Hand bookbinders and small paper-repair shops need to press one or two books at a time while glue dries. Boards and weights give too little pressure, and a standing press fills a room. They need a hand-operated bench book press. One person lays the work between boards, closes the press quickly, pulls it tight with both hands and leaves it overnight.

It stands indoors among paste, damp paper and dust, and is used ten to twenty times a day for decades. Grease must not reach the books. It is held to a wooden bench with ordinary 6 mm wood screws. We expect to sell 1,000 a year.

We are a general engineering works with welding, sheet metal, turning, milling, grinding, broaching and painting. Nearby firms forge, mould plastics, heat-treat and cast iron, aluminium and bronze. Stockholders supply the usual metals, timber and fasteners.

| Need | Target or limit |
|---|---|
| Largest book covered | 250 x 210 mm |
| Opening | at least 75 mm |
| Pressing force, 100 N from each hand | at least 5 kN |
| Hard pull, 250 N from each hand | nothing breaks |
| Hands off, overnight | pressure stays on |
| Closing through 75 mm | 15 s at most |
| Pressing faces, closed empty | meet within 0.3 mm at every corner |
| Bench space | 460 x 380 mm at most |
| Height, fully open | 420 mm at most |
| Mass | 30 kg at most |
| Gap for fingers between the hand control and the frame | at least 25 mm (ISO 13854) |
| Works cost | 220 US dollars at most |

# The design

## What presses, and what holds it

The work may be of any thickness up to 75 mm, and the force must stay on without hands. That settles the drive. The books' size settles the frame.

| Choice | Taken | Weighed against it | Why the other loses |
|---|---|---|---|
| Drive | Screw and handwheel | Toggle lever | Strong only near its straight position, so each thickness needs packing |
| | | Hydraulic jack | Can leak down overnight; seals and pump cost more |
| Frame | Arch on two legs | C-frame | A 210 mm book puts the column's middle about 130 mm off the axis: 8 kN x 130 mm = 1,040 N m, against 604 N m in the arch; it also opens to one side |
| Frame's making | Iron castings | Welded steel | Each frame pays for cutting and welding, then needs the same milling; patterns are shared by 1,000 a year |
| Pitch | 6.5 mm | 5 mm | 75 mm takes 15 turns, with no time to spare at a turn a second |
| | | 8 mm | The thread alone slips below a friction of 0.12, against 0.10 |

## From two hands to 8 kN

The spindle is 24 mm over a square thread with an 18.5 mm root, so the mean diameter is 21.25 mm and the lead angle 5.6 degrees. At a friction of 0.15 the thread takes 10.6 x tan(5.6° + 8.5°) = 2.7 mm of torque arm. The swivel under the spindle adds about 0.15 x 10 = 1.5 mm. Together that is 4.2 N m per kN.

The hands hold the wheel on a 277 mm circle. At 100 N each they give 27.7 N m, or 6.6 kN. With old grease and a friction of 0.2 it is still 5.3 kN; a wheel smaller than about 285 mm would fall below 5 kN. I take 125 N a hand, 8 kN, as the working load. The hard pull gives 69 N m and about 16 kN.

Under load the lead unwinds with 6.5 / 2π = 1.03 N m per kN. Friction resists with 1.6 + 1.5 = 3.1 N m, three times as much.

## A frame that bends at crown and bed

The bolts stand 302 mm apart. A small book at the centre is the worst case for the frame: 8,000 x 302 / 4 = 604 N m in both the crown and the bed.

The yoke is an I section, 58 mm deep at the crown. Through the nut's bore, without the low collar on top, its modulus is about 13,400 mm³, so the stress is 45 MPa, or 90 MPa at 16 kN.

A solid bed of 248 x 292 x 36 mm would weigh 19 kg alone, so the base is hollow, with a 9 mm bed. A 16 mm spine runs from bolt to bolt. Spine and bed strip alone, 16 x 33 mm, would see 604,000 / 2,904 = 208 MPa. At 16 kN they cannot do it alone. If the whole section shares the load, with a modulus of about 12,000 mm³, it sees 101 MPa at 16 kN. The truth lies between, so a proof load must settle it.

Two M12 bolts come up from below into the legs. At 60 N m each clamps with 60 / (0.2 x 0.012) = 25 kN, against 8 kN at the hard pull, or 11 kN with fresh grease.

## Keeping the platen flat and the spindle straight

The platen's face is 244 x 288 mm. A plain 9 mm plate would bend 0.37 mm at its ends under 8 kN (3,190 N spread over 115 mm beyond the boss), so four diagonal ribs and a rim stiffen it. The rim also catches grease from the thread.

The spindle ends in a 28 mm foot domed to R20, which turns in a dished bronze pad. The pad's 503 mm² carry 8 kN at 16 MPa. The platen can tilt on the dome and so settles flat on the work. Forked lugs ride on a rib inside each leg and stop the platen from turning. Their play is 0.9 mm a side. The dome's centre lies 36 mm above the platen's face, so this play allows about 0.9 / 36 = 1.4 degrees of tilt front to back.

A slotted retainer in the spindle's neck lifts the platen. With 0.8 mm of end play it carries nothing while pressing. At the top it meets the nut and ends the stroke, at 85 mm of opening.

## Room for fingers

The wheel rises with the spindle, which the height limit allows and which saves a separate drive. The spindle's shoulder is placed so that the hub stays 26 mm above the crown with the press closed.

## Pieces and how they are made

Patterns pay at 1,000 a year; dies do not. To keep the cost down, bronze is used only where steel turns under load.

| Piece | Material | Process | What it asks of the shape |
|---|---|---|---|
| Base | Grey iron | Sand cast bed down, drilled, milled, painted | Draft, even walls, spot faces |
| Yoke | Grey iron | Sand cast on its side; soles, guides and nut seat cut in one set-up; painted | Flanges that taper from the web |
| Platen | Grey iron | Sand cast face down, milled, painted | Drafted ribs, flat boss |
| Handwheel | Grey iron | Sand cast, hub turned and broached, painted | Round and oval sections, through square |
| Spindle | Steel 42CrMo4, bought hardened and tempered | Turned, thread cut, square milled | Run-out at both thread ends |
| Nut | Phosphor bronze | Turned, bored, threaded | Thread open at both ends |
| Thrust pad | Phosphor bronze | Turned | Dish open to the tool |
| Retainer | Steel C45 | Turned, milled, blackened | Slot open at one side |
| Wheel screw | Free-cutting steel | Turned from hexagon bar, blackened | Undercut below the head |

Bought: two M12 x 40 bolts with washers, and two M5 x 16 screws for the retainer.

## Building it from the crown down

1. Press the nut into the crown from below, up to its shoulder.
2. Screw the greased spindle up through it, square end first.
3. Slide the retainer onto the neck. Lay the pad in the platen's socket and bring the platen up over the foot.
4. Run the spindle ten turns down, which makes room for the spanner, and fit the retainer screws with locking compound.
5. Stand the yoke on the base. Close the press with the platen centred on the bed, then tighten the bolts from below.
6. Fit the wheel and its screw, with locking compound, at 15 N m.

## Check against the brief

| Target | Verdict |
|---|---|
| Book 250 x 210 mm | Met: 288 x 244 mm |
| Opening 75 mm | Met: 85 mm |
| 5 kN | Met by calculation: 6.6 kN, or 5.3 kN with poor grease |
| Hard pull | Not met: fresh grease can raise it to 22 kN, above the frame's 16 kN, which is itself still to be tested |
| Pressure held | To be tested overnight; friction holds the screw threefold, or twofold with fresh grease, but the force drops as the paper settles; if too little is left, a spring must follow the work |
| Closing in 15 s | To be tested; 11.5 turns |
| Faces within 0.3 mm | To be tested at all four corners |
| Bench space | Met: 410 x 336 mm, with four 7 mm holes for the bench screws |
| Grease off the books | To be tested; the platen's rim catches drips |
| Height | Met: 377 mm |
| Mass | Estimated at 26 kg before the frame is made heavier; to be weighed |
| Finger gap | Not shown: 26 mm at the lowest position, but the crown's top is left as cast and may stand over 1 mm high; the spindle's shoulder must be raised by the casting's tolerance, for which the height has room |
| Cost | Not costed; sand castings, little bronze and stock fasteners serve it, but foundry prices and machining times must be added up before release |
| Decades of daily use in damp and dust | Not shown: the frame's fatigue at twenty pressings a day has to be worked out, and the nut's wear and the rusting of bare steel tested |

## What I accept

- **Work off the centre.** Once the free tilt is used up, the guides push the platen and the spindle's foot sideways. On thin work, 8 kN acting about 9 mm off the axis would then bring the thread's root to yield at the nut, 83 mm above the dome's centre, if the spindle were of C45: (305 - 30) x 622 x 36 / (8,000 x 83). At 16 kN it would be 4 mm. The spindle is therefore of hardened and tempered 42CrMo4. Books must be centred by marks: lines 20 mm apart, milled along the bed's front and left edges and filled with white paint. At 22 kN a yield of 650 MPa allows (650 - 82) x 622 x 36 / (22,000 x 83) = 7 mm, so a hard pull on thin work laid by the marks must be tried.
- **Overload.** Only the user's strength limits the force. At a friction of 0.10 a hard pull gives 69 / 3.1 = 22 kN, above the 16 kN that the frame is sized for. The same pull would bring a drive square of C45 close to yield, at 305 MPa; the spindle's 42CrMo4 holds to at least 650 MPa. The base and yoke must be made heavier and pass a proof load of 1.25 x 22 = 27.5 kN, as grease may be slipperier than 0.10; the mass limit leaves about 4 kg for it. How much of the bed works with the spine has to be worked out first, as it decides where that iron goes.
- **The nut's press fit.** It alone keeps the nut from turning. At its loosest I estimate a grip of 48 N m, against 16 kN x 2.7 mm = 43 N m, or 22 kN x 10.6 mm x tan(5.6° + 5.7°) = 47 N m with fresh grease. One N m is no margin on an estimate, so a pin between nut and crown must stop the turning. At its tightest I estimate 179 MPa in the crown at 16 kN, hence 179 + 45 x 6 / 8 = 213 MPa at 22 kN, too near the iron's 250 MPa; the heavier yoke must lower it. Both need testing at 22 kN.
- **The raised platen.** With thin oil on the thread it may creep down, so the press is greased. Fresh grease, at 0.10, leaves the thread nothing to spare, and hands lie below. A friction ring round the spindle, inside the crown's bore, must hold the platen up; with about 0.1 kN hanging, that takes 0.1 x 1.03 = 0.1 N m. Its material, its squeeze and a way to renew it without pressing out the nut have to be worked out, and its grip on a greased thread tried.
- **No dowels.** The yoke's position depends on step 5.
- **Making.** The base's hollow needs a cover core, and the retainer takes three set-ups.

The model that follows still has the lighter frame and the lower spindle shoulder, and no friction ring or nut pin. I won't release it for making until all four are put right.

design.py (build123d, millimetres) builds the pieces and their assembly, and ends with product, the parts list, where each made piece names the folder of its shop programs. Its other words: bodies: what moves as one, the first standing still; joins: how the copies of a body hold; joints: a tree, each at 0 in the pose drawn; stops: copies that meet at the end of a range; loops: pins that close a linkage; order: each copy with the way it comes from, and how far; show: about six seconds of the product at work; yearly: how many are made in a year; spec: the ratings, loads, sizes and flows of such a product; lead: screwed in along its way; aside: pushed off its place meanwhile; tolerances: datums, sizes and fits that matter, by piece.

FILE: design.py
"""Cast iron book press: a handwheel screws a ribbed platen down onto the bed."""
from math import atan2, degrees, hypot, radians, sqrt, tan

from build123d import *


# Castings of grey iron EN-GJL-250: draft, machining stock and fillets; milled edges are broken by hand
DRAFT, STOCK, CORNER_R, BLEND_R, EDGE_R = 2, 2.5, 3, 2, 1.5
LEAN = tan(radians(DRAFT))
TAP_DRILL = {5: 4.2, 10: 8.5, 12: 10.2}

# Base
BASE_L, BASE_W, SKIRT_L, PEDESTAL_W, BED_Z = 410, 336, 292, 120, 36
PLINTH_H, LEDGE, OVOLO_W, OVOLO_H, STEP_IN, STEP_Z, COVE_R, MITRE_R = 10, 4, 12, 14, 22, 25.5, 6, 5
EAR_R, EAR_HOLE, EAR_HOLE_OFF = 25, 7, 9
MARK_STEP, MARK_L, MARK_W, MARK_DEPTH, MARK_IN = 20, 12, 2, 0.8, 8  # lines along the bed's front and left edges, to centre the work by
BED_T, SKIRT_T, HOLLOW_SLOPE = 9, 7, 39  # hollow underside
SPINE_L, SPINE_T, CROSS_RIB_T, CROSS_RIBS_X, BED_RIB_Z = 280, 16, 6, (-25, 55), 3  # spine from bolt to bolt and staggered ribs
BOLT_X, BOLT_D, BOLT_L, BOLT_HOLE, BOLT_BOSS_D, BOLT_SEAT_Z = 151, 12, 40, 13.5, 30, 18
BOLT_HEAD, WASHER_D, WASHER_HOLE, WASHER_T, SPOT_D = (18, 7.5), 24, 13, 2.5, 32  # ISO 4017 and ISO 7089 M12 on a spot face

# Yoke, from its soles
YOKE_L, YOKE_H, YOKE_R, YOKE_W = 344, 185, 80, 52
ARCH_L, ARCH_H, ARCH_R = 261, 127, 35
FLANGE_T, FLANGE_SLOPE, WEB_T, WEB_R = 4, 6, 10, 8
FOOT_L, FOOT_W, FOOT_H = 49, 63, 10
CROWN_D = 51.5  # the collar stays within the flanges, which the vises grip
COLLAR_H, CROWN_HOLE = 7, 26
LEG_BOSS_D, LEG_BOSS_H, LEG_BOSS_R = 27, 41, 12
LEG_THREAD, LEG_DRILL = 23, 29
GUIDE_W, GUIDE_H, GUIDE_X, GUIDE_PLAY = 12, 95, 123.5, 1.5  # rib inside each leg, its face milled true to the nut's seat

# Platen, from its face
PLATEN_L, PLATEN_W, PLATEN_T, RIM_H, RIM_T, RIM_SLOPE = 244, 288, 9, 15, 3.5, 12
BOSS_D, BOSS_H, RIB_T, RIB_H, RIB_SLOPE, FLOOR_R = 58, 26, 8, 27.5, 7, 2.5
LUG_X, LUG_W, LUG_H, LUG_STOCK, NOTCH_R = 128, 32, 8, 6, 3.5  # forked lugs that ride on the guides, tips and notch milled
SOCKET_D, SOCKET_DEPTH, END_PLAY = 29.5, 13, 0.8  # room for the platen to tilt 3 degrees on the spindle's foot
DAYLIGHT = 80

# Bronze thrust pad, dished to the spindle's foot round a grease well; it lies in the socket and can be renewed
PAD_H, PAD_PLAY, WELL_D = 8, 0.2, 6

# Retainer, which lifts the platen and is the top stop
RETAINER_D, RETAINER_T, RETAINER_R = 54, 8, 2
SCREW_Y, SCREW_D, SCREW_HEAD = 21, 5, (8, 3.5)  # ISO 4017 M5
SLOT_W, SCREW_L, SCREW_HOLE, SCREW_THREAD, SCREW_DRILL = 22, 16, 5.5, 12, 15

# Spindle, from the pole of its domed foot, with a right-hand square thread; its top passes through the nut
SPINDLE_D, ROOT_D, PITCH, GROOVE_W = 24, 18.5, 6.5, 3
SHOULDER_Z, CHAMFER, BREAK = 202, 1, 0.5
BUTTON_D, BUTTON_H, DOME_R, NECK_D, NECK_L, NECK_R = 28, 9, 20, 18, 10, 2
CENTRE_D, CENTRE_DRILL, CENTRE_DEPTH = 5.3, 2.5, 5.5  # 60 degree centre hole DIN 332-A
SQUARE, SQUARE_L, SQUARE_D, TOP_THREAD, TOP_DRILL = 14, 25, 18, 21, 26

# Bronze nut, pressed into the crown from below
NUT_D, NUT_L, NUT_PROUD, NUT_GRIP, NUT_MOUTH, NUT_GROOVE_W, THREAD_PLAY = 32, 45, 8, 0.06, 25, 4, 0.5
NOSE_D, NOSE_L, LEAD_L, LEAD_ANGLE = 29, 5, 2, 15  # the nose meets the retainer between its screws; lead-in for pressing

# Handwheel, from its middle plane, and its screw
WHEEL_D, GRIP_D, SPOKES, WHEEL_TURN = 302, 25, 5, 5
HUB_D, HUB_TOP_D, HUB_FOOT_D, HUB_H = 48, 45, 36, 26
SPOKE_ROOT, SPOKE_TIP, SPOKE_R = (24, 13), (16, 9), 5  # ovals, wide and high
SQUARE_PLAY, PILOT_D = 0.1, 14.5
HEAD_AF, HEAD_CORNER, HEAD_H, HEAD_DOME, HEAD_TURN = 22, 13, 11, 2, -30
SHANK_D, SHANK_PITCH, SHANK_L, UNDERCUT_D, UNDERCUT_W = 10, 1.5, 18, 7.8, 3  # M10

# Places
PLATEN_Z = BED_Z + DAYLIGHT
RETAINER_Z = PLATEN_Z + BOSS_H
PAD_Z, PAD_T = RETAINER_Z - SOCKET_DEPTH, SOCKET_DEPTH - BUTTON_H - END_PLAY
DOME_H = DOME_R - sqrt(DOME_R ** 2 - BUTTON_D ** 2 / 4)
SPINDLE_Z = RETAINER_Z - BUTTON_H
SPINDLE_L = SHOULDER_Z + SQUARE_L
THREAD_FROM = BUTTON_H + NECK_L
NUT_SEAT, LEAD = ARCH_H - NUT_PROUD + NUT_L, LEAD_L * tan(radians(LEAD_ANGLE))
NUT_Z = BED_Z + ARCH_H - NUT_PROUD
NUT_TURN = WHEEL_TURN + 180 + 360 * (NUT_Z - SPINDLE_Z) / PITCH
WHEEL_Z = SPINDLE_Z + SHOULDER_Z + HUB_H / 2
LIFT = NUT_Z - RETAINER_Z - RETAINER_T
NOTCH_X, NOTCH_W = GUIDE_X - GUIDE_PLAY, GUIDE_W + 2 * GUIDE_PLAY
BOLTS = [(-BOLT_X, 0), (BOLT_X, 0)]
SCREWS = [(0, -SCREW_Y), (0, SCREW_Y)]
EAR_HOLES = [(i * (SKIRT_L / 2 + EAR_HOLE_OFF), j * (PEDESTAL_W / 2 + EAR_HOLE_OFF)) for i, j in ((-1, -1), (1, -1), (1, 1), (-1, 1))]
STANDING = (Align.CENTER, Align.CENTER, Align.MIN)
HANGING = (Align.CENTER, Align.CENTER, Align.MAX)


def drafted(sketch, plane, depth, angle, edge=0):
    """An extrusion whose sides lean in by the angle, with its far edges rounded."""
    with BuildPart() as body:
        with BuildSketch(plane):
            add(sketch)
        extrude(amount=depth, dir=plane.z_dir)
        draft(body.faces().filter_by(plane, reverse=True), plane, angle if depth > 0 else -angle)
        if edge:
            fillet(body.faces().sort_by(Axis(plane.origin, plane.z_dir * depth))[-1].edges(), edge)
    return body.part


def moulded_block(length, width):
    """Plinth, ledge, ovolo, cove and step on four sides, mitred at the corners."""
    with BuildPart() as block:
        for plane, half, mode in ((Plane.XZ, length / 2, Mode.ADD), (Plane.YZ, width / 2, Mode.INTERSECT)):
            with BuildSketch(plane):
                with BuildLine():
                    plinth = FilletPolyline((half + STOCK * LEAN, -STOCK), (half - PLINTH_H * LEAN, PLINTH_H), (half - LEDGE, PLINTH_H), radius=BLEND_R)
                    step = FilletPolyline((half - LEDGE - OVOLO_W, PLINTH_H + OVOLO_H), (half - STEP_IN + 0.5, STEP_Z), (half - STEP_IN, BED_Z + STOCK), radius=COVE_R)
                    TangentArc(step @ 0, plinth @ 1, tangent=-(step % 0))
                    Polyline(step @ 1, (0, BED_Z + STOCK), (0, -STOCK), plinth @ 0)
                make_face()
                mirror(about=Plane.YZ)
            extrude(amount=BASE_L, both=True, mode=mode)
        fillet(block.edges().filter_by(Plane.XY, reverse=True), EDGE_R)
    return block.part


def base_body():
    with BuildSketch() as disc:
        Circle(EAR_R)
    ear = drafted(disc.sketch, Plane.XY.offset(-STOCK), PLINTH_H + STOCK, DRAFT, BLEND_R)
    with BuildPart() as body:
        add(moulded_block(SKIRT_L, BASE_W))
        add(moulded_block(BASE_L, PEDESTAL_W))
        with GridLocations(SKIRT_L, PEDESTAL_W, 2, 2):
            add(ear)
        mitres = body.edges().filter_by(Plane.XY, reverse=True).filter_by(lambda e: e.center().Z > PLINTH_H)
        fillet(mitres.filter_by(lambda e: abs(e.center().X) < SKIRT_L / 2 and abs(e.center().Y) < PEDESTAL_W / 2), MITRE_R)
    return body.part


def base_hollow():
    """The room under the bed, less its ribs and bolt bosses."""
    with BuildSketch() as mouth:
        Rectangle(SKIRT_L - 2 * SKIRT_T, BASE_W - 2 * SKIRT_T)
        Rectangle(BASE_L - 2 * SKIRT_T, PEDESTAL_W - 2 * SKIRT_T)
    with BuildSketch() as ribs:
        Rectangle(SPINE_L, SPINE_T)
        with PolarLocations(0, 2), Locations(*[(x, 0) for x in CROSS_RIBS_X]):
            Rectangle(CROSS_RIB_T, BASE_W / 2, align=(Align.CENTER, Align.MIN))
    with BuildPart() as hollow:
        add(drafted(mouth.sketch, Plane.XY.offset(-STOCK), BED_Z - BED_T + STOCK, HOLLOW_SLOPE))
        add(drafted(ribs.sketch, Plane.XY.offset(BED_RIB_Z), BED_Z, -DRAFT), mode=Mode.SUBTRACT)
        with Locations((0, 0, BOLT_SEAT_Z - STOCK)), Locations(*BOLTS):
            Cone(BOLT_BOSS_D / 2, BOLT_BOSS_D / 2 + BED_Z * LEAN, BED_Z, align=STANDING, mode=Mode.SUBTRACT)
        corners = hollow.edges().filter_by(lambda e: e.bounding_box().size.Z > BED_Z / 2)
        fillet(hollow.edges().group_by(Axis.Z)[-1] + corners, CORNER_R)
    return hollow.part


def make_base():
    with BuildPart() as base:
        add(base_body())
        add(base_hollow(), mode=Mode.SUBTRACT)
        split(bisect_by=Plane.XY, keep=Keep.TOP)
        split(bisect_by=Plane.XY.offset(BED_Z), keep=Keep.BOTTOM)
        with Locations(*BOLTS):
            Cylinder(SPOT_D / 2, BOLT_SEAT_Z, align=STANDING, mode=Mode.SUBTRACT)
            Hole(BOLT_HOLE / 2)
        with Locations(*EAR_HOLES):
            Hole(EAR_HOLE / 2)
        with BuildSketch(Plane.XY.offset(BED_Z)):
            with Locations((0, STEP_IN + MARK_IN - BASE_W / 2)), GridLocations(MARK_STEP, 0, 11, 1):
                SlotOverall(MARK_L, MARK_W, rotation=90)
            with Locations((STEP_IN + MARK_IN - SKIRT_L / 2, 0)), GridLocations(0, MARK_STEP, 1, 13):
                SlotOverall(MARK_L, MARK_W)
        extrude(amount=-MARK_DEPTH, mode=Mode.SUBTRACT)
    return base.part


def arch(inset, bottom):
    """The yoke's side view, drawn in by inset from both flanges."""
    x0, z0, x1, z1 = YOKE_L / 2 - inset, YOKE_H - inset, ARCH_L / 2 + inset, ARCH_H + inset
    with BuildSketch() as side:
        with BuildLine():
            FilletPolyline((x0, bottom), (x0, z0), (-x0, z0), (-x0, bottom), radius=YOKE_R - inset)
            Line((-x0, bottom), (-x1, bottom))
            FilletPolyline((-x1, bottom), (-x1, z1), (x1, z1), (x1, bottom), radius=ARCH_R + inset)
            Line((x1, bottom), (x0, bottom))
        make_face()
    return side.sketch


def yoke_casting():
    """An arch of I section with feet, guides and bosses; one side of the web is mirrored."""
    with BuildPart() as leg_boss:
        Cylinder(LEG_BOSS_D / 2, LEG_BOSS_H, align=STANDING, rotation=(0, 0, 90))
        fillet(leg_boss.edges().sort_by(Axis.Z)[-1], LEG_BOSS_R)
    with BuildPart() as recess:
        add(drafted(arch(FLANGE_T, FOOT_H + BLEND_R), Plane.XZ.offset(FOOT_W / 2), (WEB_T - FOOT_W) / 2, FLANGE_SLOPE, WEB_R))
        Cylinder(CROWN_D / 2, YOKE_H, align=STANDING, mode=Mode.SUBTRACT)
        fillet(recess.edges(Select.NEW), CORNER_R)
        with Locations(*BOLTS):
            add(leg_boss.part, mode=Mode.SUBTRACT)
        fillet(recess.edges(Select.NEW), CORNER_R)
    with BuildSketch() as foot:
        with Locations((ARCH_L / 2, FOOT_H)):
            Rectangle(FOOT_L, FOOT_H + STOCK + 1, align=(Align.MIN, Align.MAX))
    with BuildSketch() as guide:
        with Locations((GUIDE_X - STOCK, GUIDE_H)):
            Rectangle(ARCH_L / 2 + FLANGE_T - GUIDE_X + STOCK, GUIDE_H - CORNER_R, align=(Align.MIN, Align.MAX))
    with BuildPart() as yoke:
        add(drafted(arch(0, 0), Plane.XZ, YOKE_W / 2, DRAFT))
        for sketch, width, edge in ((guide.sketch, GUIDE_W, EDGE_R), (foot.sketch, FOOT_W, 0)):
            right = drafted(sketch, Plane.XZ, width / 2, DRAFT, edge)
            add([right, right.mirror(Plane.YZ)])
            fillet(yoke.edges(Select.NEW), BLEND_R)
        flanges = yoke.edges().filter_by_position(Axis.Y, -YOKE_W / 2 - 0.1, -YOKE_W / 2 + 0.1).filter_by(lambda e: e.center().Z > LEG_BOSS_H)
        fillet(flanges + yoke.edges().group_by(Axis.Y)[0], EDGE_R)
        add(recess.part, mode=Mode.SUBTRACT)
        mirror(about=Plane.XZ)
        with BuildSketch(Plane.XZ) as collar:
            low, top = YOKE_H - FLANGE_T, YOKE_H + COLLAR_H
            Polygon((0, low), (CROWN_D / 2, low), (CROWN_D / 2, top - 1), (0, top + 1), align=None)
            fillet(collar.vertices().group_by(Axis.X)[-1].sort_by(Axis.Y)[-1], BLEND_R)
        revolve()
    return yoke.part


def make_yoke():
    with BuildPart() as yoke:
        add(yoke_casting())
        split(bisect_by=Plane.XY, keep=Keep.TOP)
        Box(2 * GUIDE_X, YOKE_W, GUIDE_H + 1, align=STANDING, mode=Mode.SUBTRACT)
        Hole(CROWN_HOLE / 2)
        Cylinder(NUT_D / 2, NUT_SEAT, align=STANDING, mode=Mode.SUBTRACT)
        with Locations(*BOLTS):
            Cylinder(BOLT_D / 2, LEG_THREAD, align=STANDING, mode=Mode.SUBTRACT)
            Cylinder(TAP_DRILL[BOLT_D] / 2, LEG_DRILL, align=STANDING, mode=Mode.SUBTRACT)
    return yoke.part


def platen_casting():
    """A rimmed plate with a boss, four falling ribs and two guide lugs."""
    parting, reach = Plane.XY.offset(-STOCK), hypot(PLATEN_L, PLATEN_W) / 2 - RIM_T
    with BuildSketch() as plate:
        RectangleRounded(PLATEN_L, PLATEN_W, EDGE_R)
    with BuildSketch() as tray:
        Rectangle(PLATEN_L - 2 * RIM_T, PLATEN_W - 2 * RIM_T)
    with BuildSketch() as cross:
        for way in (1, -1):
            Rectangle(2 * reach, RIB_T, rotation=way * degrees(atan2(PLATEN_W, PLATEN_L)))
    with BuildSketch() as lugs:
        RectangleRounded(2 * (LUG_X + LUG_STOCK), LUG_W, CORNER_R)
    with BuildPart() as ribs:
        add(drafted(cross.sketch, Plane.XY.offset(PLATEN_T - 1), BOSS_H, RIB_SLOPE))
        with BuildSketch(Plane.XZ):
            Polygon((0, 0), (reach - 1, 0), (reach - 1, RIM_H - 1), (0, RIB_H), align=None)
        revolve(mode=Mode.INTERSECT)
        Cone(BOSS_D / 2 + BOSS_H * LEAN, BOSS_D / 2 - STOCK * LEAN, BOSS_H + STOCK, align=STANDING)
        fillet(ribs.edges(Select.NEW).filter_by(lambda e: e.length > RIB_T + 2 and e.geom_type != GeomType.CIRCLE), CORNER_R)
    with BuildPart() as platen:
        add(drafted(plate.sketch, parting, RIM_H + STOCK, DRAFT / 2))
        add(drafted(tray.sketch, Plane.XY.offset(RIM_H), PLATEN_T - RIM_H, RIM_SLOPE), mode=Mode.SUBTRACT)
        add(ribs.part)
        fillet(platen.edges().filter_by(Plane.XY).filter_by_position(Axis.Z, PLATEN_T - 0.1, PLATEN_T + 0.1), FLOOR_R)
        add(drafted(lugs.sketch, parting, LUG_H + STOCK, DRAFT, EDGE_R))
        fillet(platen.edges(Select.NEW), BLEND_R)
    return platen.part


def make_platen():
    with BuildPart() as platen:
        add(platen_casting())
        Box(2 * LUG_X, BASE_W, BOSS_H, align=STANDING, mode=Mode.INTERSECT)
        with BuildSketch():
            with GridLocations(2 * NOTCH_X + NOTCH_W, 0, 2, 1):
                RectangleRounded(NOTCH_W, NOTCH_W, NOTCH_R)
        extrude(amount=RIM_H, mode=Mode.SUBTRACT)
        with Locations((0, 0, BOSS_H)):
            Hole(SOCKET_D / 2, SOCKET_DEPTH)
            with Locations(*SCREWS):
                Hole(SCREW_D / 2, SCREW_THREAD)
                Hole(TAP_DRILL[SCREW_D] / 2, SCREW_DRILL)
    return platen.part


def make_pad():
    with BuildPart() as pad:
        Cylinder((SOCKET_D - PAD_PLAY) / 2, PAD_H, align=STANDING)
        chamfer(pad.edges().filter_by(GeomType.CIRCLE), BREAK)
        with Locations((0, 0, PAD_T + DOME_R)):
            Sphere(DOME_R, mode=Mode.SUBTRACT)
        Hole(WELL_D / 2)
    return pad.part


def make_retainer():
    with BuildPart() as retainer:
        Cylinder(RETAINER_D / 2, RETAINER_T, align=STANDING)
        fillet(retainer.edges().sort_by(Axis.Z)[-1], RETAINER_R)
        with BuildSketch():
            SlotCenterPoint((-RETAINER_D / 2, 0), (0, 0), SLOT_W)
        extrude(amount=RETAINER_T, mode=Mode.SUBTRACT)
        with Locations(*SCREWS):
            Hole(SCREW_HOLE / 2)
    return retainer.part


def thread_turn(inner_d, outer_d, width):
    """One turn of a square groove, centred on z = 0 where it starts."""
    with BuildPart() as turn:
        with BuildLine():
            Helix(PITCH, PITCH, inner_d / 2)
        with BuildSketch(Plane.XZ):
            with Locations((inner_d / 2, 0)):
                Rectangle((outer_d - inner_d) / 2, width, align=(Align.MIN, Align.CENTER))
        sweep(is_frenet=True)
    return turn.part


def make_spindle():
    """Domed foot, neck, thread with both ends chamfered, and the drive square."""
    r, foot, neck, top = SPINDLE_D / 2, BUTTON_D / 2, NECK_D / 2, SQUARE_D / 2
    groove = thread_turn(ROOT_D, SPINDLE_D + 1, GROOVE_W)
    with BuildPart() as spindle:
        with BuildSketch(Plane.XZ):
            with BuildLine():
                dome = RadiusArc((0, 0), (foot, DOME_H), -DOME_R)
                rim = Polyline(dome @ 1, (foot, BUTTON_H - BREAK), (foot - BREAK, BUTTON_H))
                waist = FilletPolyline(rim @ 1, (neck, BUTTON_H), (neck, THREAD_FROM), (r, THREAD_FROM + r - neck), radius=NECK_R)
                Polyline(waist @ 1, (r, SHOULDER_Z - r + top), (top, SHOULDER_Z), (top, SPINDLE_L - CHAMFER), (top - CHAMFER, SPINDLE_L), (0, SPINDLE_L), dome @ 0)
            make_face()
        revolve()
        for turn in range(int(THREAD_FROM / PITCH), int(SHOULDER_Z / PITCH) + 1):
            with Locations((0, 0, turn * PITCH)):
                add(groove, mode=Mode.SUBTRACT)
        with Locations(Plane.YX):
            CounterSinkHole(CENTRE_DRILL / 2, CENTRE_D / 2, CENTRE_DEPTH, 60)
        with BuildSketch(Plane.XY.offset(SHOULDER_Z)):
            Circle(SPINDLE_D)
            Rectangle(SQUARE, SQUARE, mode=Mode.SUBTRACT)
        extrude(amount=SQUARE_L, mode=Mode.SUBTRACT)
        with Locations((0, 0, SPINDLE_L)):
            Hole(SHANK_D / 2, TOP_THREAD)
            Hole(TAP_DRILL[SHANK_D] / 2, TOP_DRILL)
    return spindle.part


def make_nut():
    r = (NUT_D + NUT_GRIP) / 2
    groove = thread_turn(ROOT_D - 1, SPINDLE_D + THREAD_PLAY, NUT_GROOVE_W)
    with BuildPart() as nut:
        with BuildSketch(Plane.XZ):
            Polygon((0, 0), (NOSE_D / 2, 0), (NOSE_D / 2, NOSE_L), (r, NOSE_L), (r, NUT_L - LEAD_L), (r - LEAD, NUT_L), (0, NUT_L), align=None)
        revolve()
        Hole((ROOT_D + THREAD_PLAY) / 2)
        chamfer(nut.edges().filter_by(GeomType.CIRCLE).group_by(SortBy.RADIUS)[0], (NUT_MOUTH - ROOT_D - THREAD_PLAY) / 2)
        for turn in range(-1, int(NUT_L / PITCH) + 2):
            with Locations((0, 0, turn * PITCH)):
                add(groove, mode=Mode.SUBTRACT)
    return nut.part


def handwheel_casting():
    ring, half = (WHEEL_D - GRIP_D) / 2, HUB_H / 2 + STOCK
    with BuildPart() as spoke:
        for radius, (wide, high) in ((HUB_D / 4, SPOKE_ROOT), (ring, SPOKE_TIP)):
            with BuildSketch(Plane.YZ.offset(radius)):
                Ellipse(wide / 2, high / 2)
        loft()
    with BuildPart() as wheel:
        with BuildSketch(Plane.XZ.rotated((0, 0, 180 / SPOKES))):
            with BuildLine():
                side = Spline((HUB_FOOT_D / 2, -half), (HUB_D / 2, 0), (HUB_TOP_D / 2, half), tangents=[(3, 4), (0, 1), (-1, 6)])
                Polyline(side @ 1, (0, half), (0, -half), side @ 0)
            make_face()
            with Locations((ring, 0)):
                Circle(GRIP_D / 2)
        revolve()
        with PolarLocations(0, SPOKES):
            add(spoke.part)
        fillet(wheel.edges(Select.NEW).filter_by(lambda e: e.center().length > HUB_D), SPOKE_R)
        fillet(wheel.edges().filter_by(GeomType.BSPLINE).filter_by(lambda e: e.center().length < HUB_D), BLEND_R)
    return wheel.part

def make_handwheel():
    with BuildPart() as wheel:
        add(handwheel_casting())
        for side in (Plane.XY, Plane.YX):
            with Locations(side.offset(HUB_H / 2)):
                Cylinder(HUB_D / 2 + 1, STOCK, align=STANDING, mode=Mode.SUBTRACT)
        chamfer(wheel.faces().sort_by(Axis.Z)[-1].edges(), CHAMFER)
        Hole(PILOT_D / 2)
        Box(SQUARE + SQUARE_PLAY, SQUARE + SQUARE_PLAY, HUB_H, mode=Mode.SUBTRACT)
    return wheel.part


def make_wheel_screw():
    r = SHANK_D / 2
    with BuildPart() as screw:
        with BuildSketch(Plane.XZ):
            with BuildLine():
                side = Polyline((0, HEAD_H), (0, -SHANK_L), (r - CHAMFER, -SHANK_L), (r, CHAMFER - SHANK_L), (r, -UNDERCUT_W),
                                (UNDERCUT_D / 2, -UNDERCUT_W), (UNDERCUT_D / 2, 0), (HEAD_CORNER, 0), (HEAD_CORNER, HEAD_H - HEAD_DOME))
                TangentArc(side @ 0, side @ 1, tangent=(1, 0))
            make_face()
        revolve()
        with BuildSketch():
            RegularPolygon(HEAD_AF / 2, 6, major_radius=False)
        extrude(amount=SHANK_L, both=True, mode=Mode.INTERSECT)
    return screw.part


def make_hex_bolt(d, length, flats, head):
    with BuildPart() as bolt:
        with BuildSketch():
            RegularPolygon(flats / 2, 6, major_radius=False)
        extrude(amount=head)
        Cylinder(d / 2, length, align=HANGING)
    return bolt.part


def make_washer():
    with BuildPart() as washer:
        Cylinder(WASHER_D / 2, WASHER_T, align=STANDING)
        Hole(WASHER_HOLE / 2)
    return washer.part

if __name__ == "__main__":
    washer, bolt, screw = make_washer(), make_hex_bolt(BOLT_D, BOLT_L, *BOLT_HEAD), make_hex_bolt(SCREW_D, SCREW_L, *SCREW_HEAD)
    assembly = Compound(children=[
        Location((0, 0, 0)) * make_base(),  # Base-1
        Location((0, 0, BED_Z)) * make_yoke(),  # Yoke-1
        *[Location((x, y, BOLT_SEAT_Z - WASHER_T)) * washer for x, y in BOLTS],  # Washer
        *[Location((x, y, BOLT_SEAT_Z - WASHER_T), (180, 0, 0)) * bolt for x, y in BOLTS],  # Yoke bolt
        Location((0, 0, NUT_Z), NUT_TURN) * make_nut(),  # Spindle nut-1
        Location((0, 0, SPINDLE_Z), WHEEL_TURN) * make_spindle(),  # Spindle-1
        Location((0, 0, PLATEN_Z)) * make_platen(),  # Platen-1
        Location((0, 0, PAD_Z)) * make_pad(),  # Thrust pad-1
        Location((0, 0, RETAINER_Z)) * make_retainer(),  # Retainer-1
        *[Location((x, y, RETAINER_Z + RETAINER_T)) * screw for x, y in SCREWS],  # Retainer screw
        Location((0, 0, WHEEL_Z), WHEEL_TURN) * make_handwheel(),  # Handwheel-1
        Location((0, 0, WHEEL_Z + HUB_H / 2), HEAD_TURN) * make_wheel_screw(),  # Wheel screw-1
    ])

UP, DOWN, TURN = [0, 0, 1], [0, 0, -1], 360 / PITCH
TORQUE, FORCE = 34, 8000  # N m and N, with 125 N from each hand on the rim and the base screwed to a bench by its ears
product = {
    "name": "Cast iron book press",
    "yearly": 1000,
    "pieces": {
        "Base": {"folder": "base", "material": "cast iron", "finish": "black paint"},
        "Yoke": {"folder": "yoke", "material": "cast iron", "finish": "black paint"},
        "Platen": {"folder": "platen", "material": "cast iron", "finish": "black paint"},
        "Handwheel": {"folder": "handwheel", "material": "cast iron", "finish": "black paint"},
        "Retainer": {"folder": "retainer", "material": "steel C45", "finish": "blackened steel"},
        "Thrust pad": {"folder": "pad", "material": "phosphor bronze", "finish": "bronze"},
        "Spindle nut": {"folder": "nut", "material": "phosphor bronze", "finish": "bronze"},
        "Spindle": {"folder": "spindle", "material": "steel 42CrMo4", "finish": "steel",  # bought hardened and tempered
                    "threads": [{"male": False, "d": SHANK_D, "pitch": SHANK_PITCH, "from": [0, 0, SPINDLE_L], "to": [0, 0, SPINDLE_L - TOP_THREAD]}]},
        "Wheel screw": {"folder": "wheel_screw", "material": "free-cutting steel 11SMnPb30", "finish": "blackened steel",
                        "threads": [{"male": True, "d": SHANK_D, "pitch": SHANK_PITCH, "from": [0, 0, -UNDERCUT_W], "to": [0, 0, -SHANK_L]}]},
        "Yoke bolt": {"bought": f"ISO4017 M{BOLT_D}x{BOLT_L}"},
        "Washer": {"bought": f"ISO7089 M{BOLT_D}"},
        "Retainer screw": {"bought": f"ISO4017 M{SCREW_D}x{SCREW_L}", "finish": "blackened steel"},
    },
    "bodies": {
        "frame": ["Base-1", "Yoke-1", "Spindle nut-1"],
        "spindle": ["Spindle-1", "Handwheel-1", "Wheel screw-1"],
        "platen": ["Platen-1", "Thrust pad-1", "Retainer-1", "Retainer screw-1", "Retainer screw-2"],
    },
    "joins": [["Spindle nut-1", "Yoke-1", "press"]],
    # The press fit alone keeps the nut from turning and from dropping out: its band is that of s6 in the crown's H7 seat
    "tolerances": {"Spindle nut": {"features": [{"at": [(NUT_D + NUT_GRIP) / 2, 0, NUT_L / 2], "size": "h6", "ra": 0.8}]}},
    "joints": [
        {"name": "wheel", "type": "screw", "on": "frame", "moves": "spindle", "at": [0, 0, NUT_Z], "axis": UP, "pitch": PITCH, "range": [-DAYLIGHT * TURN, LIFT * TURN]},
        {"name": "platen", "type": "slide", "on": "frame", "moves": "platen", "at": [0, 0, PLATEN_Z], "axis": UP, "range": [-DAYLIGHT, LIFT]},
    ],
    # The swivel has END_PLAY: the platen hangs by the retainer, and on the work the wheel turns on until the foot bears on the pad
    "loops": [{"between": ["spindle", "platen"], "at": [0, 0, RETAINER_Z], "axis": UP}],
    "stops": [
        {"joint": "wheel", "at": -DAYLIGHT * TURN, "between": ["Platen-1", "Base-1"]},
        {"joint": "wheel", "at": LIFT * TURN, "between": ["Retainer-1", "Spindle nut-1"]},
    ],
    "order": [
        {"put": ["Base-1"]},
        {"group": "head", "steps": [
            {"put": ["Yoke-1"]},
            {"put": ["Spindle nut-1"], "from": DOWN, "travel": NUT_L},
            {"put": ["Spindle-1"], "from": DOWN, "travel": SPINDLE_L, "lead": PITCH, "at": [0, 0, NUT_Z]},
            {"put": ["Retainer-1"], "from": [1, 0, 0], "travel": RETAINER_D},
            {"group": "plate", "steps": [{"put": ["Platen-1"]}, {"put": ["Thrust pad-1"], "from": UP, "travel": 20}]},
            {"put": ["@plate"], "from": DOWN, "travel": 110},
            # With the spindle run ten turns down, the crown stands clear of the screws, which are set with thread-locking compound
            {"put": ["Retainer screw-1", "Retainer screw-2"], "from": UP, "travel": 20, "aside": {copy: [0, 0, 10 * PITCH] for copy in ("Yoke-1", "Spindle nut-1")}},
        ]},
        {"put": ["@head"], "from": UP, "travel": 30},
        {"put": ["Washer-1", "Washer-2"], "from": DOWN, "travel": 30},
        {"put": ["Yoke bolt-1", "Yoke bolt-2"], "from": DOWN, "travel": 60},  # grade 8.8 at 60 N m, so that the feet stay seated under load
        {"put": ["Handwheel-1"], "from": UP, "travel": 30},
        {"put": ["Wheel screw-1"], "from": UP, "travel": 30},  # 15 N m, with thread-locking compound, as the wheel turns both ways
    ],
    "spec": {
        "size": [BASE_L, BASE_W, None],
        "work": [{"drive": "wheel", "by": "arm", "out": "platen", "travel": DAYLIGHT + LIFT, "newtons": FORCE}],
        "loads": [{"joint": "wheel", "newton_metres": TORQUE}, {"on": "Base-1", "newtons": FORCE, "way": DOWN, "at": [0, 0, BED_Z]}],
    },
    "show": [
        {"move": {"wheel": -DAYLIGHT * TURN}, "seconds": 3.5},
        {"move": {"wheel": 0}, "seconds": 3},
    ],
}
